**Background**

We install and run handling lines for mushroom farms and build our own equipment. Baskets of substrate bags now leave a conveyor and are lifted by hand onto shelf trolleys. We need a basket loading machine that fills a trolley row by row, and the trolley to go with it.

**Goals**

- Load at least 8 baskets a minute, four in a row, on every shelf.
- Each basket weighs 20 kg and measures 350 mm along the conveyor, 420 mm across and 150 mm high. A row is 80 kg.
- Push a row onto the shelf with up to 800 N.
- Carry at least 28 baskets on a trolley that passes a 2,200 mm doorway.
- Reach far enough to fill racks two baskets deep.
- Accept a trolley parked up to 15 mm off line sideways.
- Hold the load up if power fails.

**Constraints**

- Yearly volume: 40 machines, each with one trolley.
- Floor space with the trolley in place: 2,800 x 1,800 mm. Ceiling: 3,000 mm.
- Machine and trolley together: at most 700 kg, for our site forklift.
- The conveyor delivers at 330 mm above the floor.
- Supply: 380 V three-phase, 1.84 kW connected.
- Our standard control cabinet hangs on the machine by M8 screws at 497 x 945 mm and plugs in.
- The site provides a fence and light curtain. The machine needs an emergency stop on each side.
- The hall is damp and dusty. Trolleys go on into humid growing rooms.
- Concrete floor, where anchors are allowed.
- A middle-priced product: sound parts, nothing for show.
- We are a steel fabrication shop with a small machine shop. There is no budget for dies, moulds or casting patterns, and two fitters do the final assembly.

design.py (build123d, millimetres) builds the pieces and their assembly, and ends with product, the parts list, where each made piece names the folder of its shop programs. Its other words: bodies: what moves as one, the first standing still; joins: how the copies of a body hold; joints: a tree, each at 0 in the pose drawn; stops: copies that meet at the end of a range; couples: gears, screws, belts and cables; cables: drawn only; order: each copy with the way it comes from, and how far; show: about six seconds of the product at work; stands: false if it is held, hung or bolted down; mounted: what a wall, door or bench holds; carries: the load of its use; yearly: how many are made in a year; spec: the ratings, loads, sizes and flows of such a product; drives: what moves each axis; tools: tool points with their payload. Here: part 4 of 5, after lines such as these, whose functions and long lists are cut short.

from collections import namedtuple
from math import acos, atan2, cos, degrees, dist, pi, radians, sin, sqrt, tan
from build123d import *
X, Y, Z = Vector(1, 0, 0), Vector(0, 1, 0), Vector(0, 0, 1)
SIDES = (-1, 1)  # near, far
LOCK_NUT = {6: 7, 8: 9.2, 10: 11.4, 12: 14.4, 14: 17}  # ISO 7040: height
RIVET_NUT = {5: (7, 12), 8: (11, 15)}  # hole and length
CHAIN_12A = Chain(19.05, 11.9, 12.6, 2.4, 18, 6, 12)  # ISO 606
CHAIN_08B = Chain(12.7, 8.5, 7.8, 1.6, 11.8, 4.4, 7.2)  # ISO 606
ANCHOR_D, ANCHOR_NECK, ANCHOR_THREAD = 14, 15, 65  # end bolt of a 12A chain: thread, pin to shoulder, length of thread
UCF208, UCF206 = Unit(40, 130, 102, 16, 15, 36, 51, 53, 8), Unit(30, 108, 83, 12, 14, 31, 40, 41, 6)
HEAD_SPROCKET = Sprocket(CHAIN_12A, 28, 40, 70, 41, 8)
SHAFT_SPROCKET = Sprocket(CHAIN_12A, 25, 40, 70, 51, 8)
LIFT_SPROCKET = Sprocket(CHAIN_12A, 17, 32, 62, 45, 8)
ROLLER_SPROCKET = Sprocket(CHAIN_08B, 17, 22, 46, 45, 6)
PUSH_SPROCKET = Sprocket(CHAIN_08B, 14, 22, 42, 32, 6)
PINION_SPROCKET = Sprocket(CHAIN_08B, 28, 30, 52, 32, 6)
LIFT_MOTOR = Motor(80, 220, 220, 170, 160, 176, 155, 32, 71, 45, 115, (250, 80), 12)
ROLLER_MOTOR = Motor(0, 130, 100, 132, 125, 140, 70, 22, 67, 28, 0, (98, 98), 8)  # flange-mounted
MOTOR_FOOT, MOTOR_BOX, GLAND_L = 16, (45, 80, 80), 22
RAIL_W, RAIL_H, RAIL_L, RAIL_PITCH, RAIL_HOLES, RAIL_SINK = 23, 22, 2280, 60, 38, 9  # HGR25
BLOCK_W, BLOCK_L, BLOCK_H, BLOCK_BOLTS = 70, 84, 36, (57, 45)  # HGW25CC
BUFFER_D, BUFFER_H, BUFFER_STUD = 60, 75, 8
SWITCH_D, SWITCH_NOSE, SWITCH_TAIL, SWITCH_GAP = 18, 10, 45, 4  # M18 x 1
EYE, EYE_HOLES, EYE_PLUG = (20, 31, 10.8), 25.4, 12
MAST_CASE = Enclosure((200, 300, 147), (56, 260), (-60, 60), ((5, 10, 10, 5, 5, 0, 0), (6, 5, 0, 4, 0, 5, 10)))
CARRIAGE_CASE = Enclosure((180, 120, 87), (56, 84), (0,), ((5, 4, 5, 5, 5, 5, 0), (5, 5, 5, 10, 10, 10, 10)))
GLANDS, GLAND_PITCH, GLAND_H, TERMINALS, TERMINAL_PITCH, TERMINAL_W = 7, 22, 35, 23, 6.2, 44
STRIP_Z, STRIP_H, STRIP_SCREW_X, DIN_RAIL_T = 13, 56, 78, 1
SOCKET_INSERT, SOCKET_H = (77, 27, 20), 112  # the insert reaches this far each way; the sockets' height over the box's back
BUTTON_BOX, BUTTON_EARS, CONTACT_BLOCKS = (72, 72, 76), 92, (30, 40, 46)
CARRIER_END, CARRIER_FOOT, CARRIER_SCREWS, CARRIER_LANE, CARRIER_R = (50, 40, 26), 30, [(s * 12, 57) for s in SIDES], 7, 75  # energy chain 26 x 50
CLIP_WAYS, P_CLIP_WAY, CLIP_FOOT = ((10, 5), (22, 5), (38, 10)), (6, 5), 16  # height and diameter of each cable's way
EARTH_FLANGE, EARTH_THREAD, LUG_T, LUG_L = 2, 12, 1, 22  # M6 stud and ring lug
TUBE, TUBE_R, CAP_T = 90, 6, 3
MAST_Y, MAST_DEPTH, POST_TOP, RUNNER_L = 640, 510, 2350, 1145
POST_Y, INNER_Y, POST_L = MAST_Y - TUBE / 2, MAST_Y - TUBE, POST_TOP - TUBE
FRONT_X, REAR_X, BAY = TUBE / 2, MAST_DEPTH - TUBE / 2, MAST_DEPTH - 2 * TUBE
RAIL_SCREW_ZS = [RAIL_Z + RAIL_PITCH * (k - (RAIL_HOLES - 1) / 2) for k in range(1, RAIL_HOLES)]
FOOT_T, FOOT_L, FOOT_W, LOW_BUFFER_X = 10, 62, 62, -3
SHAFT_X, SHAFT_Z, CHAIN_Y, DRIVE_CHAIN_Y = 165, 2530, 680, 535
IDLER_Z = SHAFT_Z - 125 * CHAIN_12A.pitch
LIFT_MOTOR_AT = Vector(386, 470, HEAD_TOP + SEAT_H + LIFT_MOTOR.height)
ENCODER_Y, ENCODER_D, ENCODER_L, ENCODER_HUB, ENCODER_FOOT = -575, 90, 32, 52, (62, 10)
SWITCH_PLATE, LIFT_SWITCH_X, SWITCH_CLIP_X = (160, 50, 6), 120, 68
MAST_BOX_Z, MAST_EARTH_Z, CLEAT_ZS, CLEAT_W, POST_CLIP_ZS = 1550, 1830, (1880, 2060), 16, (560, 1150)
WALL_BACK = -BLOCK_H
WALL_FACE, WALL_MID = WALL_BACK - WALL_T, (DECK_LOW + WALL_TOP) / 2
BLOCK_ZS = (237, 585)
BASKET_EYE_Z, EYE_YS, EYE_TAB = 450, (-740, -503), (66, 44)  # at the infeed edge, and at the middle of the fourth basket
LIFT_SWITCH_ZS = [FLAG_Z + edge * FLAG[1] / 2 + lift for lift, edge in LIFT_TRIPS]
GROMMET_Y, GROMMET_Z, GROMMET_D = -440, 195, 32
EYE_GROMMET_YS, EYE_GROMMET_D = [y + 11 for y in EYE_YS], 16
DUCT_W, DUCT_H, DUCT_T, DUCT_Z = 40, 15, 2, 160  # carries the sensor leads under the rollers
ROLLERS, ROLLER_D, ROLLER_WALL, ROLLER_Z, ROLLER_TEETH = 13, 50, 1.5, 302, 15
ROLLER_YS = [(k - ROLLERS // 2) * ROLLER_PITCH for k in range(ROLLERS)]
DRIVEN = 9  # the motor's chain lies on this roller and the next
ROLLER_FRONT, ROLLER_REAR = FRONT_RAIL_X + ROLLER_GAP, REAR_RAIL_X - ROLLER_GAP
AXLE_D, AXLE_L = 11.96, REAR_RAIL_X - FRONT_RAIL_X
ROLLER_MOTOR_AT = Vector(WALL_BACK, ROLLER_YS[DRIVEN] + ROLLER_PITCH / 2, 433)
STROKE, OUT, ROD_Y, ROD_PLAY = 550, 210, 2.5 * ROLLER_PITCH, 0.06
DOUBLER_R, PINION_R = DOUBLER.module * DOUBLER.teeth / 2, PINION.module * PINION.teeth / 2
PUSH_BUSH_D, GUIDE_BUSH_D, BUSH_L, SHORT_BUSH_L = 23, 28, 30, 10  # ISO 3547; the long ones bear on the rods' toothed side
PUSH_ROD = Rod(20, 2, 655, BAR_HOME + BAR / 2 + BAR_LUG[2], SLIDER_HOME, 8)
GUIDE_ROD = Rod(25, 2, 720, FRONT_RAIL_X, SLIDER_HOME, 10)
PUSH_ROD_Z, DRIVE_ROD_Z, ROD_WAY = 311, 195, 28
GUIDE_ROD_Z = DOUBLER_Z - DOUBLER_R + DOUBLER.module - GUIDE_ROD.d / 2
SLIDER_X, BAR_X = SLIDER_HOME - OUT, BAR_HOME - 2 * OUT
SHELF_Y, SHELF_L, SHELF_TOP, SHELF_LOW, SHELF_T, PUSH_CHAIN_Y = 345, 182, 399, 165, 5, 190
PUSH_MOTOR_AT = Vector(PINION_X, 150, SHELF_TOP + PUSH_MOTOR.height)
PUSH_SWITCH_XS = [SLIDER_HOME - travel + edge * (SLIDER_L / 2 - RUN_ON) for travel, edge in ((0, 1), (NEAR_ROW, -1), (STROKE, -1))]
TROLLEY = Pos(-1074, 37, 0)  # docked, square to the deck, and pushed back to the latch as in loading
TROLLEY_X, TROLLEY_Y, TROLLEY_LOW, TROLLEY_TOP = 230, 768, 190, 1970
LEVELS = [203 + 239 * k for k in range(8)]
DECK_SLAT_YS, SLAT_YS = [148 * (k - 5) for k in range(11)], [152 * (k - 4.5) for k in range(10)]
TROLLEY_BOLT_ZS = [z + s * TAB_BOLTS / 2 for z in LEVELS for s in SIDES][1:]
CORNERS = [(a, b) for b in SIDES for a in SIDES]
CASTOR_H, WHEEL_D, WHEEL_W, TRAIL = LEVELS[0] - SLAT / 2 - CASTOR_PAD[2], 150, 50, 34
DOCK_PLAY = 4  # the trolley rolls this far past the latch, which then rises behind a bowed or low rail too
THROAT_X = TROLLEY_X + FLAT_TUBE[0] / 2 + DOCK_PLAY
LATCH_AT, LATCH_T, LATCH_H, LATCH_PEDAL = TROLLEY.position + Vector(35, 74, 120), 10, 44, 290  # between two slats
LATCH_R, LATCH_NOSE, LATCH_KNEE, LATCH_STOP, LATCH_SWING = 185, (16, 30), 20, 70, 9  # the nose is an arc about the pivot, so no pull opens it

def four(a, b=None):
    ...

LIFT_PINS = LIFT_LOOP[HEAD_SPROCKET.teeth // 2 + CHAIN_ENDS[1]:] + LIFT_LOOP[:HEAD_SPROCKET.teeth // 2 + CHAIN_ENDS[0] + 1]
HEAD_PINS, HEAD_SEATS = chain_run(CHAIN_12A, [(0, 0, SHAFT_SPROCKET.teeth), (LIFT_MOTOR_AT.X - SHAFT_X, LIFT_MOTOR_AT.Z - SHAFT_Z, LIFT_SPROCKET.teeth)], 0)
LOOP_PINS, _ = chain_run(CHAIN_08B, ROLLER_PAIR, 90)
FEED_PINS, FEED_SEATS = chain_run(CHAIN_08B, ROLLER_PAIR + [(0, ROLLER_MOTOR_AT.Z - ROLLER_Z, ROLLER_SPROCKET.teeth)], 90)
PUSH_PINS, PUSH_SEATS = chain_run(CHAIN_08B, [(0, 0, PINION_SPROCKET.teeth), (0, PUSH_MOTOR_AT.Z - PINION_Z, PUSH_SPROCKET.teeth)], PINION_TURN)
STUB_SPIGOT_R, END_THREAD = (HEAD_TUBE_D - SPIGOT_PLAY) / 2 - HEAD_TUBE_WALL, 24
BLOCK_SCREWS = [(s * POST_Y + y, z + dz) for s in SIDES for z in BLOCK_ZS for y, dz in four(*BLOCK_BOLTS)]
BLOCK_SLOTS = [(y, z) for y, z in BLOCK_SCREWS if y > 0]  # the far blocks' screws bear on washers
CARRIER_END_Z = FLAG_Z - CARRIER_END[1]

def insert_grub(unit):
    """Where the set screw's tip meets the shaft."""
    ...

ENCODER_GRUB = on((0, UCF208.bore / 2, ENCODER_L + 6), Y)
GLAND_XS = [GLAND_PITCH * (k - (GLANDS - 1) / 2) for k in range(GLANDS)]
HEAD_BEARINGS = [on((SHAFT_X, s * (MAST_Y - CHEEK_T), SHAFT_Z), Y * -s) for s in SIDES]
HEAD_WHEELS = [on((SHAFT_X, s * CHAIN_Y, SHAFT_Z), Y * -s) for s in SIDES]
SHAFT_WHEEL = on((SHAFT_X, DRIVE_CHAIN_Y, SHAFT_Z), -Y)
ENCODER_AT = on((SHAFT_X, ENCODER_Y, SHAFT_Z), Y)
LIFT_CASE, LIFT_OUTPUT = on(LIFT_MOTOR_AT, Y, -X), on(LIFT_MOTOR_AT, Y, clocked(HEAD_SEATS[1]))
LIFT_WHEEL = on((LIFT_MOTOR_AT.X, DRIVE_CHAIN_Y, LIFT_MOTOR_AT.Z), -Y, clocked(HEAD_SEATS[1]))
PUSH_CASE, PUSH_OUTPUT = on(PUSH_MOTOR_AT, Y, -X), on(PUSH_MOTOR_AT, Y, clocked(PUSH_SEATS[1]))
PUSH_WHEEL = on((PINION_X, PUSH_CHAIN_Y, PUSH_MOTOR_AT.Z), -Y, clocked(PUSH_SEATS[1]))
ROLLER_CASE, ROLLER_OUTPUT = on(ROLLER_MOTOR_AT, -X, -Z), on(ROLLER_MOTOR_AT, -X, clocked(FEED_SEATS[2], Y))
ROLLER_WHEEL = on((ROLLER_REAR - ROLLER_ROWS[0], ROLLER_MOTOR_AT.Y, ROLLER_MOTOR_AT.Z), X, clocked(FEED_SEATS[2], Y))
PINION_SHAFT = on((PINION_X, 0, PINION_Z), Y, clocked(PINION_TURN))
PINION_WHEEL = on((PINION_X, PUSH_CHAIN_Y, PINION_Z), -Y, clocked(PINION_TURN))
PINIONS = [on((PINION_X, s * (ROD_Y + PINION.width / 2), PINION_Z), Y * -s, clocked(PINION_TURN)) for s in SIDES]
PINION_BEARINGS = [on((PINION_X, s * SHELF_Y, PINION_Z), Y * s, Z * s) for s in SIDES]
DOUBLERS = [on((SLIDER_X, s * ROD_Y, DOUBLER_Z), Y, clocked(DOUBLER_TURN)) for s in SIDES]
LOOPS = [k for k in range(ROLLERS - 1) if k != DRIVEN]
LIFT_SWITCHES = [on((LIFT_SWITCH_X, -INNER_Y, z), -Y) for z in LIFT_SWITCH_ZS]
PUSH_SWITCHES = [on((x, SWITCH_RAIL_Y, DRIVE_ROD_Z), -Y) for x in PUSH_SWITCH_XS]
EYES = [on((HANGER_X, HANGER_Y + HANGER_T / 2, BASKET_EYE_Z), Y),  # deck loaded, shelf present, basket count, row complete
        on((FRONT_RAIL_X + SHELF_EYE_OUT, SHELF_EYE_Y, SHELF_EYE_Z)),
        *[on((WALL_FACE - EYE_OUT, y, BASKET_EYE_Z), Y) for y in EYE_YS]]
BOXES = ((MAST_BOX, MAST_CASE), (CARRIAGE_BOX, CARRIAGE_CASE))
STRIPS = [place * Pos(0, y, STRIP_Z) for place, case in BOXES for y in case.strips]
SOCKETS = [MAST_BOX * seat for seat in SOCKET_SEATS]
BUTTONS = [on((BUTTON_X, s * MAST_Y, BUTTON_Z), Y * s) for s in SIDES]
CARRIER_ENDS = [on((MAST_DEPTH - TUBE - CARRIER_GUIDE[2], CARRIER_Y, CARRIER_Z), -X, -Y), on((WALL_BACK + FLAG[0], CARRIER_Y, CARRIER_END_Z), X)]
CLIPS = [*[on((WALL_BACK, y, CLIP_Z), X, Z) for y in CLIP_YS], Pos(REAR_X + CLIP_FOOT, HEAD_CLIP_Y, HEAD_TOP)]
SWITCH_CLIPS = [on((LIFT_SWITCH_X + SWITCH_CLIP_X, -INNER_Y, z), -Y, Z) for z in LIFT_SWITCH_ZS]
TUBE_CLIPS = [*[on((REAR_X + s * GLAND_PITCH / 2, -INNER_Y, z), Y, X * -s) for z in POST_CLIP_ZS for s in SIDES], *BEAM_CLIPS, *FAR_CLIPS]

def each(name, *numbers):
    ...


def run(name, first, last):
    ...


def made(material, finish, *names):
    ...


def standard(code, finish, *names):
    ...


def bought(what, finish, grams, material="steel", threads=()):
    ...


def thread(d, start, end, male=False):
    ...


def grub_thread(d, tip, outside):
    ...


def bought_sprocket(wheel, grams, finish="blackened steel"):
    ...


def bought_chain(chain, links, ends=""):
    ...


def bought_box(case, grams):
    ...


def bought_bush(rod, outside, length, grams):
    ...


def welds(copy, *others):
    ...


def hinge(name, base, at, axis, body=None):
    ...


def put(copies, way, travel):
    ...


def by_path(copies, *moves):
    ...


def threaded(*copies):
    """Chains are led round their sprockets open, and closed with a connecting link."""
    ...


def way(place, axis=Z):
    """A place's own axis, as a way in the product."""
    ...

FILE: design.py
def both_sides(name, travel, count=1, inward=False):
    """Two steps: the near copies from the near side and the far ones from the far side, or each from the middle."""
    return [put(run(name, k * count + 1, (k + 1) * count), Y * (-s if inward else s), travel) for k, s in enumerate(SIDES)]


GREY, RED, BLACK, MOTOR_GREY = "#bcc6d0 paint", "#b8283a paint", "#141414 paint", "#3c434e paint"
S235, S355, C45, INOX = "mild steel S235", "structural steel S355", "steel C45", "stainless steel 304"
LIFT_UNIT = "helical geared motor 380 V 1.1 kW 1400 rpm, gearbox 25:1, spring brake 20 N m, IP55"
PUSH_UNIT = "helical geared motor 380 V 0.37 kW 1400 rpm, gearbox 20:1, spring brake 4 N m, built-in encoder, IP55"
ROLLER_UNIT = "flange-mounted helical geared motor 380 V 0.37 kW 1400 rpm, gearbox 15:1, IP55"
GUIDE_UNIT = "linear guide HGR25 x 2280 with two HGW25CC blocks"
ENCODER_UNIT = "hollow-shaft incremental encoder, bore 40, 1024 lines, 24 V"
CASTOR_UNIT = f"swivel castor 150 x 50, {CASTOR_H} high, with total-lock brake and polyurethane tread, 450 kg"
STOP_UNIT = "emergency stop button 22 mm, two NC contacts, 24 V, in its IP65 enclosure with cable gland"
SWITCH_THREAD = [thread(SWITCH_D, (0, 0, 0), (0, 0, -SWITCH_NOSE), male=True)]

PIECES = {
    **made(S235, GREY, "Runner", "Front post", "Cabinet post", "Rear post", "Side beam", "Cross beam", "Rear beam", "Base tie", "Middle beam", "Tube cap", "Rung", "Guard stud", "Gusset", "Cheek",
           "Cheek rib", "Idler plate", "Take up lug", "Anchor lug", "Buffer foot", "Switch plate", "Motor bearer", "Motor seat", "Buffer bracket", "Bracket lid", "Cabinet frame",
           "Back wall", "End plate", "Front rail", "Rear rail", "Anchor arm", "Drive shelf", "Flag plate", "Switch rail", "Sensor hanger", "Hanger web", "Sensor tab",
           "Cable duct", "Home stop", "Drive cover", "Far anchor arm", "Drive tail tube", "Push tail tube", "Button plate", "Carrier guide",
           "Dock foot", "Dock jaw", "Dock fork", "Latch stand", "Chain guide"),
    **made(S355, GREY, "Anchor block"),
    **made(S235, "steel", "Nut strip"),
    **made(S235, "#9a9892 paint", "Tee post", "Tee stay", "Tee beam", "Tee rib", "Tee knee"),
    **made(S235, RED, "Guard", "Guard skirt", "Head panel"),
    **made(S235, BLACK, "End stop", "Stop rail", "Stop post", "Pusher channel", "Hood band", "Hood back", "Hood front"),
    **made(S235, "#45423f paint", "Push bar", "Bar lug"),
    **made(S235, "zinc steel", "Head washer", "Idler washer", "Idler spacer", "Roller spacer", "Dock latch"),
    **made("aluminium 6061-T6", "aluminium", "Distance tube"),
    **made(INOX, "stainless steel", "Roller axle", "Post sleeve"),
    **made(S355, "blackened steel", "Head tube", "Shaft stub"),
    **made(C45, "blackened steel", "Idler axle", "Pinion shaft", "Drive pinion", "Doubler pinion"),
    **made("alloy steel 42CrMo4", "blackened steel", "Guide rod", "Drive rod", "Push rod"),
    **made("cast iron", "blackened steel", "Slider"),
    **made("phosphor bronze", "bronze", "Rod sleeve"),
    **made(INOX, "polished stainless steel", "Roller tube", "Roller cup", "Trolley post", "Deck rail", "Shelf rail", "Deck slat", "Slat", "Deck tab", "Shelf tab", "Castor pad"),
    **standard("ISO4762 M3x16", "blackened steel", "Eye screw"),
    **standard("ISO4762 M4x10", "zinc steel", "Strip screw"),
    **standard("ISO4762 M4x12", "stainless steel", "Lid screw"),
    **standard("ISO4762 M4x16", "stainless steel", "Socket screw"),
    **standard("ISO4762 M5x8", "blackened steel", "Box screw", "Clip screw", "Cover screw", "Hood screw", "Button screw", "Carrier screw"),
    **standard("ISO4762 M5x12", "blackened steel", "Panel screw", "Tether screw", "Mast box screw", "Cleat screw", "Mast clip screw"),
    **standard("ISO4762 M6x12", "blackened steel", "Channel screw"),
    **standard("ISO4762 M5x16", "blackened steel", "Sleeve screw"),
    **standard("ISO4762 M6x25", "blackened steel", "Rail screw"),
    **standard("ISO4762 M8x16", "blackened steel", "Stop screw", "Block screw"),
    **standard("ISO4762 M8x20", "blackened steel", "Frame screw", "Idler screw", "Axle screw", "Roller motor screw"),
    **standard("ISO10642 M8x25", "blackened steel", "Bar screw"),
    **standard("ISO4762 M8x30", "blackened steel", "Stop post screw"),
    **standard("ISO4762 M8x35", "blackened steel", "Pusher motor bolt"),
    **standard("ISO4762 M10x20", "blackened steel", "Guard screw"),
    **standard("ISO4762 M10x25", "blackened steel", "Head screw", "Guide rod screw"),
    **standard("ISO4762 M10x60", "blackened steel", "Drive rod screw"),
    **standard("ISO4026 M6x6", "blackened steel", "Encoder set screw", "Pinion ring screw"),
    **standard("ISO4026 M6x10", "blackened steel", "Hub screw"),
    **standard("ISO4026 M8x8", "blackened steel", "Head ring screw"),
    **standard("ISO4026 M8x16", "blackened steel", "Large hub screw"),
    **standard("ISO4017 M10x20", "stainless steel", "Castor bolt"),
    **standard("ISO4017 M10x35", "zinc steel", "Pinion bearing bolt"),
    **standard("ISO4017 M10x45", "stainless steel", "Shelf bolt"),
    **standard("ISO4017 M10x65", "zinc steel", "Take up screw"),
    **standard("ISO4017 M12x45", "zinc steel", "Lift motor bolt"),
    **standard("ISO4017 M14x45", "blackened steel", "Head bearing bolt"),
    **standard("ISO4032 M4", "stainless steel", "Socket nut"),
    **standard("ISO7040 M6", "zinc steel", "Earth nut"),
    **standard("ISO7040 M8", "zinc steel", "Pusher motor nut", "Stop post nut"),
    **standard("ISO4032 M10", "zinc steel", "Jam nut"),
    **standard("ISO7040 M10", "zinc steel", "Pinion bearing nut"),
    **standard("ISO7040 M12", "zinc steel", "Lift motor nut"),
    **standard("ISO7040 M14", "zinc steel", "Head bearing nut"),
    **standard("ISO4032 M20", "zinc steel", "Axle nut"),
    **standard("ISO7089 M8", "blackened steel", "Slot washer"),
    **standard("ISO7089 M10", "zinc steel", "Guard washer"),
    **standard("ISO7089 M12", "zinc steel", "Lift motor washer"),
    **standard("ISO7089 M20", "zinc steel", "Axle washer"),
    **standard("BEARING 6201", "steel", "Roller inner ring", "Roller outer ring"),
    **standard("BEARING 6205", "steel", "Idler inner ring", "Idler outer ring"),
    **{name: bought("serrated flange nut DIN 6923 M10 A2", "stainless steel", 11, INOX, [thread(10, (0, 0, 0), (0, 0, 10))]) for name in ("Shelf nut", "Castor nut")},
    "Small rivet nut": bought("flush rivet nut M5", "zinc steel", 1.6, threads=[thread(5, (0, 0, 0), (0, 0, RIVET_NUT[5][1]))]),
    "Rivet nut": bought("flush rivet nut M8", "zinc steel", 5, threads=[thread(8, (0, 0, 0), (0, 0, RIVET_NUT[8][1]))]),
    "Shoulder screw": bought("shoulder screw ISO 7379 12 x 20", "blackened steel", 42, threads=[thread(10, (0, 0, 0), (0, 0, -16), male=True)]),
    "Doubler bush": bought("wrapped bronze bush 12 x 14 x 15", "bronze", 5, "bronze"),
    "Push bush": bought_bush(PUSH_ROD, PUSH_BUSH_D, BUSH_L, 25),
    "Short push bush": bought_bush(PUSH_ROD, PUSH_BUSH_D, SHORT_BUSH_L, 8),
    "Guide bush": bought_bush(GUIDE_ROD, GUIDE_BUSH_D, BUSH_L, 31),
    "Short guide bush": bought_bush(GUIDE_ROD, GUIDE_BUSH_D, SHORT_BUSH_L, 10),
    "Latch screw": bought("shoulder screw ISO 7379 12 x 12", "blackened steel", 35, threads=[thread(10, (0, 0, 0), (0, 0, -16), male=True)]),
    "Head key": bought("parallel key DIN 6885 A 12 x 8 x 32", "steel", 22),
    "Shaft key": bought("parallel key DIN 6885 A 12 x 8 x 45", "steel", 32),
    "Lift key": bought("parallel key DIN 6885 A 10 x 8 x 45", "steel", 27),
    "Pinion key": bought("parallel key DIN 6885 A 8 x 7 x 28", "steel", 11),
    "Motor key": bought("parallel key DIN 6885 A 6 x 6 x 28", "steel", 7),
    "Guide rail": bought(GUIDE_UNIT, "polished steel", 7200),
    "Guide block": bought(GUIDE_UNIT, "steel", 590, threads=[thread(8, (x, y, BLOCK_H), (x, y, BLOCK_H - 14)) for x, y in four(*BLOCK_BOLTS)]),
    "Buffer": bought("polyurethane buffer 60 x 75 with M8 stud", "#cdb63c plastic", 280, "polyurethane", [thread(BUFFER_STUD, (0, 0, 0), (0, 0, 1 - FOOT_T), male=True)]),
    "Head bearing": bought("flange bearing unit UCF208", "#1d2422 paint", 1500, "cast iron"),
    "Head bearing ring": bought("flange bearing unit UCF208", "steel", 400, threads=[grub_thread(UCF208.grub, insert_grub(UCF208), UCF208.ring)]),
    "Pinion bearing": bought("flange bearing unit UCF206", "#1d2422 paint", 800, "cast iron"),
    "Pinion bearing ring": bought("flange bearing unit UCF206", "steel", 300, threads=[grub_thread(UCF206.grub, insert_grub(UCF206), UCF206.ring)]),
    "Bearing cap": bought("closed push-in end cap for a UCF206 housing", "zinc steel", 58),
    "Head sprocket": bought_sprocket(HEAD_SPROCKET, 2800, "zinc steel"),
    "Shaft sprocket": bought_sprocket(SHAFT_SPROCKET, 2300),
    "Lift motor sprocket": bought_sprocket(LIFT_SPROCKET, 1200),
    "Roller motor sprocket": bought_sprocket(ROLLER_SPROCKET, 540),
    "Pusher motor sprocket": bought_sprocket(PUSH_SPROCKET, 300),

    "Pinion shaft sprocket": bought_sprocket(PINION_SPROCKET, 780),
    "Idler sprocket": bought("idler sprocket 12A-1, 28 hardened teeth, bored for two 6205", "blackened steel", 2500),
    "Roller head": bought("weld-in twin sprocket head 08B, 15 teeth, for 50 mm conveyor rollers", "blackened steel", 480, S235),
    "Lift chain": bought_chain(CHAIN_12A, len(LIFT_PINS) - 1, ", a cottered press-fit connecting link at each end"),
    "Head chain": bought_chain(CHAIN_12A, len(HEAD_PINS)),
    "Roller chain": bought_chain(CHAIN_08B, len(LOOP_PINS)),
    "Roller drive chain": bought_chain(CHAIN_08B, len(FEED_PINS)),
    "Pusher chain": bought_chain(CHAIN_08B, len(PUSH_PINS)),
    "Anchor nut": bought("all-metal prevailing-torque nut M14, class 10", "blackened steel", 32, threads=[thread(ANCHOR_D, (0, 0, 0), (0, 0, LOCK_NUT[ANCHOR_D]))]),
    "Anchor bolt": bought("end bolt M14 x 65 for roller chain 12A-1, quenched and tempered, 31 kN", "blackened steel", 125,
                          threads=[thread(ANCHOR_D, (0, 0, -ANCHOR_NECK), (0, 0, -ANCHOR_NECK - ANCHOR_THREAD), male=True)]),
    "Lift gearmotor": bought(LIFT_UNIT, MOTOR_GREY, 34000, "cast iron"),
    "Lift output shaft": bought(LIFT_UNIT, "steel", 900, threads=[thread(10, (0, 0, LIFT_MOTOR.shaft_l), (0, 0, LIFT_MOTOR.shaft_l - END_THREAD))]),
    "Pusher gearmotor": bought(PUSH_UNIT, "#24272c paint", 12000, "aluminium"),
    "Pusher output shaft": bought(PUSH_UNIT, "steel", 330),
    "Roller gearmotor": bought(ROLLER_UNIT, "#24272c paint", 9500, "aluminium", [thread(8, (x, y, 0), (x, y, -MOTOR_FOOT)) for x, y in four(*ROLLER_MOTOR.feet)]),
    "Roller output shaft": bought(ROLLER_UNIT, "steel", 400),
    "Encoder": bought(ENCODER_UNIT, "black paint", 450, "aluminium"),
    "Encoder hub": bought(ENCODER_UNIT, "steel", 300, threads=[grub_thread(6, ENCODER_GRUB, ENCODER_HUB)]),
    "Proximity switch": bought("inductive proximity sensor M18, 8 mm, 24 V PNP, with lock nut and keyed M12 plug", "nickel", 60, "brass", SWITCH_THREAD),
    "Photo eye": bought("photoelectric sensor with background suppression, range set from 20 to 400 mm, 24 V PNP, keyed M8 plug", "black plastic", 15, "PBT"),
    "Mast box": bought_box(MAST_CASE, 1000),
    "Carriage box": bought_box(CARRIAGE_CASE, 420),
    "Terminal strip": bought(f"terminal block on DIN rail, {TERMINALS} two-tier ways with earth terminals, 500 V 24 A", "grey plastic", 300, "PA6 V0"),
    "Box lid": bought("gasketed lid 180 x 120", "light grey plastic", 80, "PC V0"),
    "Mast box lid": bought("gasketed lid 200 x 300", "light grey plastic", 220, "PC V0"),
    "Power socket": bought("supply inlet 380 V: keyed multipole connector, size 16 B, 16 contacts and earth, 16 A", "grey plastic", 190, "PC V0"),
    "Signal socket": bought("keyed multipole connector for 24 V signals, size 16 B, 40 contacts and earth, 10 A", "grey plastic", 170, "PC V0"),
    "Button box": bought(STOP_UNIT, "yellow plastic", 120, "PC V0"),
    "Stop button": bought(STOP_UNIT, "red plastic", 75, "PA6"),
    "Carrier bracket": bought("end bracket with strain relief for a 26 x 50 cable carrier", "black plastic", 50, "PA6"),
    "Cable cleat": bought("five-way cable cleat", "black plastic", 90, "PA6"),
    "Cable clip": bought("three-way cable cleat", "black plastic", 12, "PA6"),
    "Lead clip": bought("cable clip for a 5 mm lead", "black plastic", 4, "PA6"),
    "Earth stud": bought("flanged earthing weld stud M6 x 12", "copper", 4, threads=[thread(6, (0, 0, 0), (0, 0, EARTH_THREAD), male=True)]),
    "Earth lug": bought("ring terminal M6 for a 2.5 mm2 earth wire", "tin", 3, "copper"),
    "Small grommet": bought("rubber grommet for a 16 mm hole", "black rubber", 1.5, "rubber EPDM"),
    "Grommet": bought("rubber grommet for a 32 mm hole", "black rubber", 4, "rubber EPDM"),
    "Bar plug": bought("ribbed end cap for 40 x 40 tube", "black plastic", 8, "LDPE"),
    "Drive tail cap": bought("push-on rubber cap for 40 mm tube", "black rubber", 9, "rubber EPDM"),
    "Push tail cap": bought("push-on rubber cap for 30 mm tube", "black rubber", 6, "rubber EPDM"),
    "Castor plate": bought(CASTOR_UNIT, "zinc steel", 380),
    "Castor fork": bought(CASTOR_UNIT, "zinc steel", 1350),
    "Castor wheel": bought(CASTOR_UNIT, "black plastic", 850, "PA6"),
}

ROLLER_JOINTS = ["rollers" if k == DRIVEN else f"roller {k + 1}" for k in range(ROLLERS)]
SHELF_SLATS = [run("Deck slat", 1, len(DECK_SLAT_YS))] + [run("Slat", k * len(SLAT_YS) + 1, (k + 1) * len(SLAT_YS)) for k in range(len(LEVELS) - 1)]
SHELF_TABS = [run("Deck tab", 1, 4)] + [run("Shelf tab", 4 * k + 1, 4 * k + 4) for k in range(len(LEVELS) - 1)]
SHELF_RAILS = [each("Deck rail", 1, 2)] + [each("Shelf rail", 2 * k + 1, 2 * k + 2) for k in range(len(LEVELS) - 1)]
REAR_POSTS = ("Cabinet post-1", "Rear post-1")
ARMS = ("Anchor arm-1", "Far anchor arm-1")
BUSHES = ("Push bush", "Short guide bush", "Short push bush", "Guide bush")  # the front pair, then the rear pair

BODIES = {
    "mast": [],
    "carriage": ["Back wall-1", "Front rail-1", "Rear rail-1", "Drive shelf-1", "Flag plate-1", "Switch rail-1", "Sensor hanger-1", "Hanger web-1", "Cable duct-1",
                 "Anchor arm-1", "Far anchor arm-1", "End stop-1", "Stop rail-1", "Stop post-1", *each("Bar plug", 3, 4),
                 "Roller drive chain-1", "Roller gearmotor-1", "Pusher gearmotor-1", "Pusher chain-1", "Carriage box-1", "Box lid-1", "Terminal strip-3", "Grommet-1",
                 "Drive cover-1", "Hood band-1", "Hood back-1", "Hood front-1", "Earth stud-2", "Earth lug-2", "Earth nut-2", "Carrier bracket-2",
                 *run("Carrier screw", 3, 4), *run("Strip screw", 5, 6), *run("Lid screw", 5, 8), *run("Proximity switch", 4, 6),
                 *[copy for count, names in (
                     (2, ("End plate", "Anchor block", "Stop screw", "Stop post screw", "Stop post nut", "Pinion bearing", "Rod sleeve", "Guide rod", "Guide rod screw")),
                     (2, ("Home stop", "Hood screw", "Cable clip", "Lead clip", "Small grommet", "Bearing cap", "Drive tail tube", "Push tail tube", "Drive tail cap", "Push tail cap")),
                     (3, ("Sensor tab",)), (6 + len(BLOCK_SLOTS), ("Slot washer",)),
                     (2, ("Anchor bolt", "Anchor nut", "Chain guide")), (4, ("Photo eye", "Clip screw")),
                     (4, ("Guide block", "Roller motor screw", "Pusher motor bolt", "Pusher motor nut", "Box screw", "Cover screw")),
                     (8, ("Eye screw", "Pinion bearing bolt", "Pinion bearing nut", "Sleeve screw")),
                     (16, ("Block screw",)), (len(LOOPS), ("Roller chain",)), (ROLLERS, ("Roller axle", "Distance tube")),
                     (2 * ROLLERS, ("Roller inner ring", "Roller spacer", "Axle screw"))) for name in names for copy in run(name, 1, count)]],
    "first stage": ["Pusher channel-1", *run("Channel screw", 1, 8), *[c for name in ("Slider", "Drive rod", "Drive rod screw", "Shoulder screw", *BUSHES) for c in each(name, 1, 2)]],
    "push bar": ["Push bar-1", *[c for name in ("Push rod", "Bar lug", "Bar screw", "Bar plug") for c in each(name, 1, 2)]],
    "dock latch": ["Dock latch-1"],
    "head shaft": ["Head tube-1", "Shaft sprocket-1", *each("Large hub screw", 1, 3, 4), "Encoder hub-1", "Encoder set screw-1", "Shaft key-1", *each("Head key", 1, 2),
                   *[c for name in ("Shaft stub", "Head bearing ring", "Head ring screw", "Head sprocket", "Head washer", "Head screw") for c in each(name, 1, 2)]],
    "lift motor": ["Lift output shaft-1", "Lift key-1", "Lift motor sprocket-1", "Large hub screw-2", "Head washer-3", "Head screw-3"],
    "roller motor": ["Roller output shaft-1", "Motor key-1", "Roller motor sprocket-1", "Hub screw-1"],
    "pusher motor": ["Pusher output shaft-1", "Motor key-2", "Pusher motor sprocket-1", "Hub screw-2"],
    "pinion shaft": ["Pinion shaft-1", "Pinion shaft sprocket-1", *run("Pinion key", 1, 3), *run("Hub screw", 3, 5),
                     *[c for name in ("Drive pinion", "Pinion bearing ring", "Pinion ring screw") for c in each(name, 1, 2)]],
    **{f"idler {n}": [f"Idler sprocket-{n}", *each("Idler outer ring", 2 * n - 1, 2 * n)] for n in (1, 2)},
    **{f"doubler {n}": [f"Doubler pinion-{n}", f"Doubler bush-{n}"] for n in (1, 2)},
    **{f"roller {n}": [f"Roller tube-{n}", f"Roller cup-{n}", f"Roller head-{n}", *each("Roller outer ring", 2 * n - 1, 2 * n)] for n in range(1, ROLLERS + 1)},
}

JOINS = [  # MIG on the mast, the carriage and the push bar; TIG on the hood, the shelves and the rollers (309L wire at their heads)
    *[join for n, rear in enumerate(REAR_POSTS, 1) for join in (
        *welds(f"Runner-{n}", f"Front post-{n}", rear, "Base tie-1", f"Gusset-{n}", f"Buffer foot-{n}", *each("Tube cap", 2 * n - 1, 2 * n), *each("Anchor lug", 2 * n - 1, 2 * n)),
        *welds(f"Side beam-{n}", f"Front post-{n}", rear, "Cross beam-1", "Rear beam-1", f"Cheek-{n}", f"Cheek rib-{n}", *each("Tube cap", 2 * n + 3, 2 * n + 4)),
        *welds(f"Front post-{n}", f"Nut strip-{n}", f"Idler plate-{n}", *run("Rung", 3 * n - 2, 3 * n)),
        *welds(rear, f"Idler plate-{n}", f"Gusset-{n}", *run("Rung", 3 * n - 2, 3 * n)),
        *welds(f"Cheek-{n}", f"Cheek rib-{n}"), *welds(f"Idler plate-{n}", f"Take up lug-{n}"),
        *welds(f"Motor bearer-{n}", "Cross beam-1", "Rear beam-1", "Motor seat-1"),
        *welds(f"End plate-{n}", "Back wall-1", "Front rail-1", "Rear rail-1"),
        *welds(ARMS[n - 1], "Back wall-1", f"Anchor block-{n}"), *welds(rear, f"Button plate-{n}"), *welds(f"Guard-{n}", f"Guard skirt-{n}"), *welds(f"Dock foot-{n}", f"Dock jaw-{n}"),
        *welds("Drive cover-1", f"Drive tail tube-{n}", f"Push tail tube-{n}"), *[[f"{rod} tail cap-{n}", f"{rod} tail tube-{n}", "press"] for rod in ("Drive", "Push")],
        *[[f"{bush}-{n}", f"Slider-{n}", "press"] for bush in BUSHES],
        [f"Doubler bush-{n}", f"Doubler pinion-{n}", "press"], [f"Bearing cap-{n}", f"Pinion bearing-{n}", "press"],
        [f"Bar plug-{n}", "Push bar-1", "press"], [f"Bar plug-{n + 2}", "Stop rail-1", "press"],
        *[[ring, f"Idler sprocket-{n}", "press"] for ring in each("Idler outer ring", 2 * n - 1, 2 * n)])],
    *[[f"Guard stud-{n}", f"Rung-{n}", "weld"] for n in range(1, 7)],
    *welds("Front post-1", *run("Switch plate", 1, 3)), *welds("Rear beam-1", "Motor seat-1", "Middle beam-1"), *welds("Cross beam-1", "Middle beam-1"),
    *welds("Buffer bracket-1", "Cross beam-1", "Bracket lid-1"), *welds("Bracket lid-1", "Tee post-1", "Tee stay-1"),
    *welds("Tee beam-1", "Tee post-1", "Tee stay-1", *run("Tee rib", 1, 4), *each("Tee knee", 1, 2)), *welds("Tee post-1", *each("Tee knee", 1, 2)),
    *[[copy, "Cabinet post-1", "crimp"] for copy in (*run("Rivet nut", 1, 4), *run("Small rivet nut", 5, 16))],
    ["Small rivet nut-1", "Side beam-1", "crimp"], *[[copy, "Rear beam-1", "crimp"] for copy in each("Small rivet nut", 2, 3, 4, 17, 18, 19)],
    *[[copy, "Rear post-1", "crimp"] for copy in each("Small rivet nut", 20, 21)],
    *welds("Cabinet post-1", "Carrier guide-1"), *welds("Dock foot-3", "Latch stand-1"), *welds("Dock jaw-2", "Dock fork-1"), *welds("Stop rail-1", "End stop-1", "Stop post-1"),
    *welds("Head tube-1", *each("Shaft stub", 1, 2)), *welds("Rear rail-1", *each("Chain guide", 1, 2)),
    *welds("Back wall-1", "Rear rail-1", "Drive shelf-1", "Flag plate-1", "Switch rail-1", "Sensor hanger-1", "Hanger web-1"),
    *welds("Back wall-1", "Cable duct-1", *each("Sensor tab", 2, 3), *each("Home stop", 1, 2)), *welds("Sensor hanger-1", "Hanger web-1"),
    *welds("Hood band-1", "Hood back-1", "Hood front-1"), *welds("Cabinet post-1", "Earth stud-1"), *welds("Flag plate-1", "Earth stud-2"),
    *welds("Front rail-1", "Switch rail-1", "Cable duct-1", "Sensor tab-1"), *welds("Push bar-1", *each("Bar lug", 1, 2)),
    *[[copy, "Back wall-1", "snap"] for copy in ("Grommet-1", *each("Small grommet", 1, 2))],
    *[join for n in range(1, ROLLERS + 1) for join in (
        *welds(f"Roller tube-{n}", f"Roller cup-{n}", f"Roller head-{n}"),
        [f"Roller outer ring-{2 * n - 1}", f"Roller cup-{n}", "press"], [f"Roller outer ring-{2 * n}", f"Roller head-{n}", "press"])],
    *[join for k in range(len(LEVELS)) for n in (0, 1) for join in welds(SHELF_RAILS[k][n], *SHELF_SLATS[k], *SHELF_TABS[k][n::2])],
    *[join for n in range(4) for join in welds(f"Castor pad-{n + 1}", SHELF_RAILS[0][n % 2], *each("Deck slat", *((2, 3) if n < 2 else (9, 10))))],
]

LIFT_RANGE = [-120, 1665]  # the limit switches trip at least 1 and 15 mm inside the ends; the buffers stand 3 and 8 mm beyond
JOINTS = [
    {"name": "lift", "type": "slide", "on": "mast", "moves": "carriage", "at": [-RAIL_H, 0, WALL_MID], "axis": [0, 0, 1], "range": LIFT_RANGE},
    {"name": "pusher", "type": "slide", "on": "carriage", "moves": "first stage", "at": [SLIDER_X, 0, GUIDE_ROD_Z], "axis": [-1, 0, 0], "range": [-OUT, STROKE - OUT]},
    {"name": "pusher second stage", "type": "slide", "on": "first stage", "moves": "push bar", "at": [SLIDER_X, 0, PUSH_ROD_Z], "axis": [-1, 0, 0], "range": [-OUT, STROKE - OUT]},
    *[hinge(name, "carriage", (ROLLER_REAR, y, ROLLER_Z), -X, f"roller {k + 1}") for k, (name, y) in enumerate(zip(ROLLER_JOINTS, ROLLER_YS))],
    hinge("head shaft", "mast", (SHAFT_X, 0, SHAFT_Z), Y),
    hinge("lift motor", "mast", LIFT_MOTOR_AT, Y),
    *[hinge(f"idler {n}", "mast", (SHAFT_X, s * CHAIN_Y, IDLER_Z), Y) for n, s in enumerate(SIDES, 1)],
    hinge("roller motor", "carriage", ROLLER_MOTOR_AT, -X),
    hinge("pinion shaft", "carriage", PINION_SHAFT.position, Y),
    hinge("pusher motor", "carriage", PUSH_MOTOR_AT, Y),
    *[hinge(f"doubler {n}", "first stage", place.position, -Y) for n, place in enumerate(DOUBLERS, 1)],
    {**hinge("dock latch", "mast", LATCH_AT, Y), "range": [0, LATCH_SWING], "holds_by": "hand"},
    {"name": "trolley", "type": "slide", "on": "mast", "moves": "trolley", "at": [TROLLEY.position.X + TROLLEY_X, TROLLEY.position.Y, LEVELS[0]], "axis": [-1, 0, 0],
     "range": [-DOCK_PLAY, 2 * THROAT_X], "after": {"dock latch": LATCH_SWING}, "comes_out": True},
]


def chained(follows, drive, wheels, chain):
    return {"follows": follows, "drive": drive, "between": wheels, "belt": chain}


def next_roller(gap):
    """The couple across a gap between rollers, from the driven roller outward."""
    follower, driver = (gap, gap + 1) if gap < DRIVEN else (gap + 1, gap)
    chain = "Roller drive chain-1" if gap == DRIVEN else f"Roller chain-{LOOPS.index(gap) + 1}"
    return chained(ROLLER_JOINTS[follower], ROLLER_JOINTS[driver], each("Roller head", follower + 1, driver + 1), chain)


# Both ends of each lift chain are pinned to the carriage in double shear, in line with the strand; the anchor bolts' nuts, 10 mm each way, share out its weight
COUPLES = [
    {**chained("head shaft", "lift", ["Head sprocket-1", "Anchor bolt-1"], "Lift chain-1"), "ratio": 360 / (HEAD_SPROCKET.teeth * CHAIN_12A.pitch)},
    chained("lift motor", "head shaft", ["Lift motor sprocket-1", "Shaft sprocket-1"], "Head chain-1"),
    *[chained(f"idler {n}", "head shaft", [f"Idler sprocket-{n}", f"Head sprocket-{n}"], f"Lift chain-{n}") for n in (1, 2)],
    chained("roller motor", "rollers", ["Roller motor sprocket-1", f"Roller head-{DRIVEN + 1}"], "Roller drive chain-1"),
    *[next_roller(gap) for gap in sorted(range(ROLLERS - 1), key=lambda gap: abs(gap - DRIVEN))],
    {"follows": "pinion shaft", "drive": "pusher", "ratio": degrees(1 / PINION_R), "between": ["Drive pinion-1", "Drive rod-1"]},
    chained("pusher motor", "pinion shaft", ["Pusher motor sprocket-1", "Pinion shaft sprocket-1"], "Pusher chain-1"),
    *[{"follows": f"doubler {n}", "drive": "pusher", "ratio": degrees(1 / DOUBLER_R), "between": [f"Doubler pinion-{n}", f"Guide rod-{n}"]} for n in (1, 2)],
    {"follows": "pusher second stage", "drive": "doubler 1", "ratio": radians(DOUBLER_R), "between": ["Push rod-1", "Doubler pinion-1"]},
]

MAST_STEPS = [
    {"put": each("Runner", 1, 2)}, put("Base tie-1", Z, 100), *both_sides("Anchor lug", 30, 2, inward=True), *both_sides("Buffer foot", 30),
    *[step for n in (1, 2) for step in (  # each strip is wedged against the post's wall, plug-welded through it, and welded at the open ends
        {"group": f"front post {n}", "steps": [{"put": [f"Front post-{n}"]}, put(f"Nut strip-{n}", Z, POST_L + 10)]}, put(f"@front post {n}", Z, 50))],
    put(list(REAR_POSTS), Z, 50), put(each("Side beam", 1, 2), Z, 50), put(["Cross beam-1", "Rear beam-1"], Z, 100),
    put(each("Tube cap", 1, 3, 5, 7), -X, 50), put(each("Tube cap", 2, 4, 6, 8), X, 20), put(each("Gusset", 1, 2), X + Z, 50),
    *both_sides("Idler plate", 30), put(each("Take up lug", 1, 2), Z, 20), *both_sides("Rung", 60, 3), *both_sides("Guard stud", 20, 3), put(run("Switch plate", 1, 3), Y, 20),
    put(each("Motor bearer", 1, 2), Z, 100), put("Middle beam-1", Z, 100), put("Motor seat-1", Z, 30), put(each("Cheek", 1, 2), Z, 30), put(each("Cheek rib", 1, 2), -X, 30),
    put("Buffer bracket-1", Z, 60), put("Bracket lid-1", Z, 20), put("Tee post-1", Z, 20), put("Tee beam-1", Z, 20), put(run("Tee rib", 1, 4), -Y, 50),
    put(each("Tee knee", 1, 2), -Y, 40), put("Tee stay-1", Y, 60), put("Earth stud-1", Y, 30), *both_sides("Button plate", 30), put("Carrier guide-1", Y, 40),
    put(each("Small rivet nut", 1, 2), Z, 250), put(each("Small rivet nut", 3, 4, 17, 18, 19), X, 30), put(each("Small rivet nut", *range(5, 17), 20, 21), Y, 60),
]

HEAD_SHAFT_STEPS = [
    {"put": ["Head tube-1"]}, *both_sides("Shaft stub", 50), put("Shaft key-1", X, 20), put("Shaft sprocket-1", Y, 210), put("Large hub screw-1", way(SHAFT_WHEEL, Y), 30),
    put(["Encoder-1", "Encoder hub-1"], -Y, 170), put("Encoder set screw-1", way(ENCODER_AT, Y), 20),
    *[step for n, s in enumerate(SIDES, 1) for step in (
        put([f"Head bearing-{n}", f"Head bearing ring-{n}"], Y * s, 120), put(f"Head ring screw-{n}", way(HEAD_BEARINGS[n - 1], Y), 20))],
]

RAIL_SCREWS = run("Rail screw", 1, 2 * len(RAIL_SCREW_ZS))
UNDER_BLOCKS = [copy for copy, z in zip(RAIL_SCREWS, 2 * RAIL_SCREW_ZS) if any(abs(z - block) < BLOCK_L / 2 + 10 for block in BLOCK_ZS)]

# The rails lie on masked, bare steel. The near one is shimmed to a straight edge, and the far one parallel to it with a dial gauge; the shims are left out
# The head bearings slide on their stubs to the cheeks' width as welded; their set screws are tightened once the flanges are bolted
LIFT_STEPS = [
    *[put([f"Guide rail-{n}", *each("Guide block", 2 * n - 1, 2 * n)], -X, 40) for n in (1, 2)], put([copy for copy in RAIL_SCREWS if copy not in UNDER_BLOCKS], -X, 40),
    {**put(UNDER_BLOCKS, -X, 40), "aside": {copy: [0, 0, 2 * RAIL_PITCH] for copy in run("Guide block", 1, 4)}},
    {"group": "head shaft", "steps": HEAD_SHAFT_STEPS}, put("@head shaft", Z, 300),
    *both_sides("Head bearing bolt", 50, 4), *[by_path(run("Head bearing nut", 4 * k + 1, 4 * k + 4), Y * -s * 23, Z * 300) for k, s in enumerate(SIDES)], put("Tether screw-1", Z, 20),
    put(each("Head key", 1, 2), X, 20), *both_sides("Head sprocket", 60), *both_sides("Head washer", 20), *both_sides("Head screw", 40),
    *[put(f"Large hub screw-{n}", way(place, Y), 30) for n, place in enumerate(HEAD_WHEELS, 3)],
    put(["Lift gearmotor-1", "Lift output shaft-1"], Z, 100), put(run("Lift motor washer", 1, 4), X, 320), put(run("Lift motor nut", 1, 4), X, 320), put(run("Lift motor bolt", 1, 4), Z, 260),
    put("Lift key-1", way(LIFT_OUTPUT, X), 20), put("Lift motor sprocket-1", Y, 55), put("Large hub screw-2", way(LIFT_WHEEL, Y), 25),
    put("Head washer-3", Y, 20), put("Head screw-3", Y, 40), threaded("Head chain-1"),
    *both_sides("Idler axle", 50), *[by_path([f"{name}-{n}"], Y * -s * 200, X * -300) for name in ("Axle washer", "Axle nut") for n, s in enumerate(SIDES, 1)],
    put(each("Jam nut", 1, 2), Z, 15), *[by_path([f"Take up screw-{n}"], Z * 57, Y * s * 100) for n, s in enumerate(SIDES, 1)],
    *[step for n, s in enumerate(SIDES, 1) for step in (
        {"group": f"idler {n}", "steps": [{"put": [f"Idler sprocket-{n}"]}, put([f"Idler inner ring-{2 * n - 1}", f"Idler outer ring-{2 * n - 1}"], Y * -s, 30),
                                           put(f"Idler spacer-{n}", Y * s, 30), put([f"Idler inner ring-{2 * n}", f"Idler outer ring-{2 * n}"], Y * s, 30)]},
        put(f"@idler {n}", Y * s, 50))],
    *both_sides("Idler washer", 20), *both_sides("Idler screw", 30), put(each("Buffer", 1, 2), Z, 20), put("Buffer-3", -Z, 20),
]


def roller_steps(n):
    front, rear = 2 * n - 1, 2 * n
    return [{"group": f"roller {n}", "steps": [
        {"put": [f"Roller tube-{n}"]}, put(f"Roller cup-{n}", -X, 30), put(f"Roller head-{n}", X, 30),
        put([f"Roller inner ring-{front}", f"Roller outer ring-{front}"], -X, 20), put(f"Distance tube-{n}", X, AXLE_L),
        put([f"Roller inner ring-{rear}", f"Roller outer ring-{rear}"], X, 20),
        put(f"Roller axle-{n}", -X, AXLE_L + 10), put(f"Roller spacer-{front}", -X, 15), put(f"Roller spacer-{rear}", X, 15)]}, put(f"@roller {n}", Z, 60)]


REAR_AXLE_SCREWS = run("Axle screw", ROLLERS + 1, 2 * ROLLERS)
BY_BEARINGS = [copy for copy, y in zip(REAR_AXLE_SCREWS, ROLLER_YS) if 0 < abs(y) - SHELF_Y < UCF206.boss]  # their heads pass over the flanges

CARRIAGE_STEPS = [
    {"put": ["Back wall-1"]}, put("Rear rail-1", -X, 80), put(each("Chain guide", 1, 2), -X, 80), put("Sensor hanger-1", -X, 80), put("Hanger web-1", -X, 20), *both_sides("End plate", 20),
    put(["Switch rail-1", "Cable duct-1", *each("Sensor tab", 2, 3), *each("Home stop", 1, 2)], -X, 200),
    put("Front rail-1", -X, 20), put("Sensor tab-1", X, 20), put(["Drive shelf-1", "Flag plate-1", *ARMS], X, 30), *both_sides("Anchor block", 70), put("Earth stud-2", X + Y, 200),
    put(each("Rod sleeve", 1, 2), X, 60), put(run("Sleeve screw", 1, 8), X, 25),
    *[step for n in (1, 2) for step in (
        {"group": f"slider {n}", "steps": [{"put": [f"Slider-{n}"]}, put([f"{bush}-{n}" for bush in BUSHES[:2]], -X, 50), put([f"{bush}-{n}" for bush in BUSHES[2:]], X, 100)]},
        put(f"@slider {n}", Z, 170))],
    put(each("Guide rod", 1, 2), X, 730), put(each("Guide rod screw", 1, 2), -X, 35),
    put(each("Drive rod", 1, 2), X, 450), put(each("Drive rod screw", 1, 2), -X, 80), put(each("Push rod", 1, 2), X, 650),
    *[step for n in (1, 2) for step in (
        {"group": f"doubler {n}", "steps": [{"put": [f"Doubler pinion-{n}"]}, put(f"Doubler bush-{n}", Y, 25)]}, put(f"@doubler {n}", Y, 45))],
    put(each("Shoulder screw", 1, 2), Y, 60),
    {"group": "pinion shaft", "steps": [
        {"put": ["Pinion shaft-1"]}, put("Pinion key-3", way(PINION_SHAFT, X), 20), put("Pinion shaft sprocket-1", Y, 240), put("Hub screw-3", way(PINION_WHEEL, Y), 20),
        put(each("Pinion key", 1, 2), way(PINION_SHAFT, X), 20), *both_sides("Drive pinion", 130), *[put(f"Hub screw-{n}", way(place, Y), 30) for n, place in enumerate(PINIONS, 4)]]},
    by_path(["@pinion shaft"], Z * 8, X * 480),
    *[step for n, s in enumerate(SIDES, 1) for step in (
        put([f"Pinion bearing-{n}", f"Pinion bearing ring-{n}"], Y * s, 60), put(f"Pinion ring screw-{n}", way(PINION_BEARINGS[n - 1], Y), 120))],
    put(run("Pinion bearing nut", 1, 8), X, 200), *both_sides("Pinion bearing bolt", 60, 4), *both_sides("Bearing cap", 40),
    put(["Pusher gearmotor-1", "Pusher output shaft-1"], X, 200), put(run("Pusher motor bolt", 1, 4), Z, 300), put(run("Pusher motor nut", 1, 4), -Z, 280),
    put("Motor key-2", way(PUSH_OUTPUT, X), 15), put("Pusher motor sprocket-1", Y, 45), put("Hub screw-2", way(PUSH_WHEEL, Y), 20), threaded("Pusher chain-1"),
    put(run("Proximity switch", 4, 6), -Y, 20), put(each("Photo eye", 1, 3, 4), Y, 15), put(each("Eye screw", 1, 2, 5, 6, 7, 8), Y, 25), put("Photo eye-2", Z, 20), put(each("Eye screw", 3, 4), Z, 25),
    put(["Grommet-1", *each("Small grommet", 1, 2)], X, 170), put(["Roller gearmotor-1", "Roller output shaft-1"], X, 90), put(run("Slot washer", 3, 6), -X, 25), put(run("Roller motor screw", 1, 4), -X, 25),
    *[step for n in range(1, ROLLERS + 1) for step in roller_steps(n)], put(run("Axle screw", 1, ROLLERS), -X, 30),
    put([copy for copy in REAR_AXLE_SCREWS if copy not in BY_BEARINGS], X, 260), by_path(BY_BEARINGS, X * 68, Z * 5, X * 190),
    put("Motor key-1", way(ROLLER_OUTPUT, X), 15), put("Roller motor sprocket-1", -X, 60), by_path(["Hub screw-1"], way(ROLLER_WHEEL, Y) * 35, X * -300, Z * 300),
    threaded("Roller drive chain-1", *run("Roller chain", 1, len(LOOPS))),
    put("Pusher channel-1", Z, 30), put(run("Channel screw", 1, 8), Z, 50),
    {"group": "push bar", "steps": [{"put": ["Push bar-1"]}, put(each("Bar lug", 1, 2), X, 20), *both_sides("Bar plug", 25)]},
    put("@push bar", Z, 50), put(each("Bar screw", 1, 2), -X, 35),
    {"group": "end stop", "steps": [{"put": ["Stop rail-1"]}, put(["End stop-1", "Stop post-1"], Y, 20), put("Bar plug-3", -X, 25), put("Bar plug-4", X, 160)]},
    put("@end stop", Y, 60), put(each("Slot washer", 1, 2), -Y, 80), put(each("Stop screw", 1, 2), -Y, 80),
    put(each("Stop post nut", 1, 2), -Z, 170), put(each("Stop post screw", 1, 2), Y, 40),
    {"group": "drive cover", "steps": [{"put": ["Drive cover-1"]}, *[put(each(f"{rod} tail {part}", 1, 2), X, 30) for part in ("tube", "cap") for rod in ("Push", "Drive")]]},
    put("@drive cover", X, 480), *both_sides("Cover screw", 60, 2),
    {"group": "hood", "steps": [{"put": ["Hood band-1"]}, put("Hood back-1", Y, 20), put("Hood front-1", -Y, 20)]}, put("@hood", Z, 280), put(each("Hood screw", 1, 2), Z, 280),
    put("Carriage box-1", Y, 20), put(run("Box screw", 1, 4), Y, 100), put("Terminal strip-3", Y, 100), put(each("Strip screw", 5, 6), Y, 100),
    put([*each("Cable clip", 1, 2), *each("Lead clip", 1, 2), "Carrier bracket-2"], X, 20), put([*run("Clip screw", 1, 4), *each("Carrier screw", 3, 4)], X, 20),
    *[by_path([copy], Y * 30, Z * 260) for copy in ("Earth lug-2", "Earth nut-2")],
    put("Box lid-1", Y, 20), put(run("Lid screw", 5, 8), Y, 20),
]

BOLTS_A_POST = len(TROLLEY_BOLT_ZS)


def shelf_steps(k):
    return [{"put": SHELF_RAILS[k]}, put(SHELF_TABS[k][:2], -Y, 20), put(SHELF_TABS[k][2:], Y, 20), put(SHELF_SLATS[k], Z, 60)]


TROLLEY_STEPS = [
    *shelf_steps(0), put(run("Castor pad", 1, 4), -Z, 20),
    *[put([f"Castor plate-{n}", f"Castor fork-{n}", f"Castor wheel-{n}"], -Z, 20) for n in range(1, 5)],
    *[put([f"Castor nut-{n + 1}" for n in range(16) if CORNERS[n % 4][1] == s], Y * s, 300) for s in SIDES],
    put(run("Castor bolt", 1, 16), Z, 60), put(each("Trolley post", 1, 2), -Y, 20), put(each("Trolley post", 3, 4), Y, 20),
    *[step for k in range(1, len(LEVELS)) for step in ({"group": f"shelf {k}", "steps": shelf_steps(k)}, put(f"@shelf {k}", -X, 540))],
    *[put(run(name, 2 * k * BOLTS_A_POST + 1, 2 * (k + 1) * BOLTS_A_POST), Y * s * side, 55)
      for name, side in (("Post sleeve", 1), ("Shelf bolt", -1), ("Shelf nut", 1)) for k, s in enumerate(SIDES)],
]

DOCK_STEPS = [
    *[step for n, upright_plate in enumerate(("Dock jaw-1", "Dock jaw-2", "Latch stand-1"), 1) for step in (
        {"group": f"dock {n}", "steps": [{"put": [f"Dock foot-{n}"]}, put(upright_plate, Z, 20)]}, put(f"@dock {n}", -X, 100))],
    put("Dock fork-1", Z, 20), {"group": "trolley", "steps": TROLLEY_STEPS}, put("@trolley", -X, 600),
    by_path(["Dock latch-1"], Y * -15, Z * -40, X * -600), by_path(each("Latch screw", 1, 2), Y * -40, X * -400),
]
PAST_RUNGS = (-10, 40, 40)

# Mast and carriage are painted once welded. Set screws, and screws in the tapped holes of shafts, rods, rails and the carriage, go in with thread locker.
# The pusher chain is tensioned by shims under the motor's feet
ORDER = [
    *MAST_STEPS, *LIFT_STEPS,
    *[by_path([f"Proximity switch-{n}"], Y * -20, Z * past_rung, Y * -200) for n, past_rung in enumerate(PAST_RUNGS, 1)],
    {"group": "carriage", "steps": CARRIAGE_STEPS}, put("@carriage", -X, 600),
    *[step for name, first, spots in (("Slot washer", 7, BLOCK_SLOTS), ("Block screw", 1, BLOCK_SCREWS)) for step in (
        put([f"{name}-{n}" for n, (_, z) in enumerate(spots, first) if z > ROLLER_Z], -X, 300),
        by_path([f"{name}-{n}" for n, (_, z) in enumerate(spots, first) if z < ROLLER_Z], X * -25, (X + Z) * -135, X * -600))],
    *[by_path([f"Anchor {part}-{n}"], Z * out, Y * s * 130) for part, out in (("bolt", 50), ("nut", -40)) for n, s in enumerate(SIDES, 1)], threaded(*each("Lift chain", 1, 2)),
    {"group": "mast box", "steps": [{"put": ["Mast box-1"]}, put(each("Terminal strip", 1, 2), Y, 150), put(run("Strip screw", 1, 4), Y, 150),
                                    put(["Power socket-1", "Signal socket-1"], X, 40), put(run("Socket screw", 1, 8), X, 50),
                                    *[by_path(each("Socket nut", *row), X * -30, Y * 80) for row in ((1, 2, 5, 6), (3, 4, 7, 8))]]},
    put("@mast box", Y, 100), put(run("Mast box screw", 1, 4), Y, 170),
    put(run("Cable cleat", 1, len(CLEAT_ZS)), Y, 20), put(run("Cleat screw", 1, 2 * len(CLEAT_ZS)), Y, 60), put("Mast box lid-1", Y, 20), put(run("Lid screw", 1, 4), Y, 20),
    put("Carrier bracket-1", Y, 80), put(each("Carrier screw", 1, 2), -X, 40),
    put("Earth lug-1", Y, 40), put("Earth nut-1", Y, 40), put("Cable clip-3", Z, 60), put("Mast clip screw-1", Z, 60),
    *[by_path([f"{name}-{first + k}"], Y * -25, X * 110 + Z * past_rung, Y * -200) for name, first in (("Lead clip", 3), ("Clip screw", 5)) for k, past_rung in enumerate(PAST_RUNGS)],
    put(each("Lead clip", 6, 7, 8, 9, 13, 14), Y, 40), put(each("Mast clip screw", 2, 3, 4, 5, 9, 10), Y, 40), put(run("Lead clip", 10, 12), X, 40), put(run("Mast clip screw", 6, 8), X, 40),
    *[put([f"Button box-{n}", f"Stop button-{n}"], Y * s, 90) for n, s in enumerate(SIDES, 1)], *both_sides("Button screw", 120, 2),
    *[step for n, s in enumerate(SIDES, 1) for step in (
        {"group": f"guard {n}", "steps": [{"put": [f"Guard-{n}"]}, put(f"Guard skirt-{n}", Y * -s, 20)]}, put(f"@guard {n}", Y * s, 140))],
    *both_sides("Guard washer", 10, 3), *both_sides("Guard screw", 30, 3), put("Head panel-1", X, 20), put(each("Panel screw", 1, 2), X, 20),
    put(run("Rivet nut", 1, 4), -Y, 25), put("Cabinet frame-1", -Y, 20), put(run("Frame screw", 1, 4), -Y, 30),
    *DOCK_STEPS,
]


def via(body, point, heading):
    return [body, [round(v, 2) for v in point], list(heading)]


def from_box(body, k, up):
    """From the nearer terminal row straight out through gland k, at the top (up = 1) or the bottom (-1) of a body's terminal box."""
    place, case = BOXES[body == "carriage"]
    middle = (place * Pos(GLAND_XS[k], 0, GLAND_H)).position
    return [via(body, middle + Z * up * reach, Z * up) for reach in (case.strips[-1] + TERMINAL_W / 2, case.size[1] / 2 + GLAND_L + 3)]


def backward(points):
    return [[body, point, [-v for v in heading]] for body, point, heading in points[::-1]]


def on_post(k, z, up):
    return via("mast", (REAR_X + GLAND_XS[k], GLAND_H - INNER_Y, z), Z * up)


def through(body, clips, height, heading):
    """Straight through each clip's way at the given height."""
    return [via(body, (place * Pos(0, 0, height)).position + heading * s * 10, heading) for place in clips for s in SIDES]


def on_wall(k, count):
    return through("carriage", CLIPS[:count], CLIP_WAYS[k][0], Y)


def into(body, place, point, heading, straight=5):
    """The straight last stretch to a point of a placed part."""
    end, heading = (place * Pos(point)).position, way(place, heading)
    return [via(body, end - heading * straight, heading), via(body, end, heading)]


def down_post(k):
    return [*from_box("mast", 3 + k, -1), *through("mast", TUBE_CLIPS[k:4:2], P_CLIP_WAY[0], -Z)]

def in_carrier(lane, clamped):
    fixed, moving = [(end * Pos(0, 0, CARRIER_END[2] / 2)).position + Y * lane * CARRIER_LANE for end in CARRIER_ENDS]
    low = CARRIER_END_Z + LIFT_RANGE[0] - CARRIER_END[2]
    loop = [via("mast", fixed, -Z), via("mast", (fixed.X, fixed.Y, low), -Z), via("mast", (fixed.X - CARRIER_R, fixed.Y, low - CARRIER_R), -X),
            via("mast", (moving.X, moving.Y, low), Z), via("carriage", moving, Z)]
    return [via("mast", fixed + Z * CARRIER_END[1], -Z), *loop, via("carriage", moving + Z * 130, Z)] if clamped else loop


def to_lift_switch(k):
    """Across the side frame, clear of the carriage, through a clip and round to the plug."""
    z = LIFT_SWITCH_ZS[k]
    return [via("mast", (MAST_DEPTH - TUBE - 30, P_CLIP_WAY[0] - INNER_Y, z), -X), *through("mast", [SWITCH_CLIPS[k]], P_CLIP_WAY[0], -X),
            via("mast", (LIFT_SWITCH_X + 36, -INNER_Y - SWITCH_TAIL - 5, z), -Y), *into("mast", LIFT_SWITCHES[k], Z * SWITCH_TAIL, -Z)]


def under_deck(k, leave):
    """Down from the carriage's box, forward through the grommet, and along the duct as far as x = leave."""
    (y, z), start = four(9)[k], WALL_FACE - 100
    return [*from_box("carriage", k + 2, -1), *[via("carriage", (x, GROMMET_Y + y, GROMMET_Z - z), -X) for x in (WALL_BACK + 15, WALL_FACE - 15)],
            *[via("carriage", (x, GROMMET_Y + 8 * (2 - k), DUCT_Z + DUCT_T + 3), -X) for x in (start, leave) if leave < start]]


def to_push_switch(k):
    x = PUSH_SWITCH_XS[k]
    return [*under_deck(k, x + 140), via("carriage", (x + 45, GROMMET_Y, DRIVE_ROD_Z), -X), *into("carriage", PUSH_SWITCHES[k], Z * SWITCH_TAIL, -Z)]


def to_eye(k, straight):
    return into("carriage", EYES[k], Vector(EYE[0] / 2 + EYE_PLUG, 0, EYE[2] / 2), -X, straight)


def through_wall(k):
    """Forward through a grommet to the eye at the infeed edge (0) or at the fourth basket (1)."""
    return [via("carriage", (WALL_BACK, EYE_GROMMET_YS[k], BASKET_EYE_Z), -X), *to_eye(k + 2, 2)]


def to_button(k):
    return into("mast", BUTTONS[k], Vector(0, -CONTACT_BLOCKS[1] / 2, GLAND_H), Y, 45)


def from_socket(k):
    return [via("mast", (SOCKETS[k] * Pos(0, 0, -SOCKET_INSERT[2])).position, -X), *into("mast", STRIPS[k], Vector(30, 0, STRIP_H), -Z, 2)]


def earth_wire(body, k, up, stud):
    return {**cable(4, *from_box(body, k, up), *into(body, stud, Vector(LUG_L, 0, 3.5), -X, 20)), "finish": "green plastic"}


def cable(d, *through):
    return {"d": d, "finish": "black rubber", "through": list(through)}
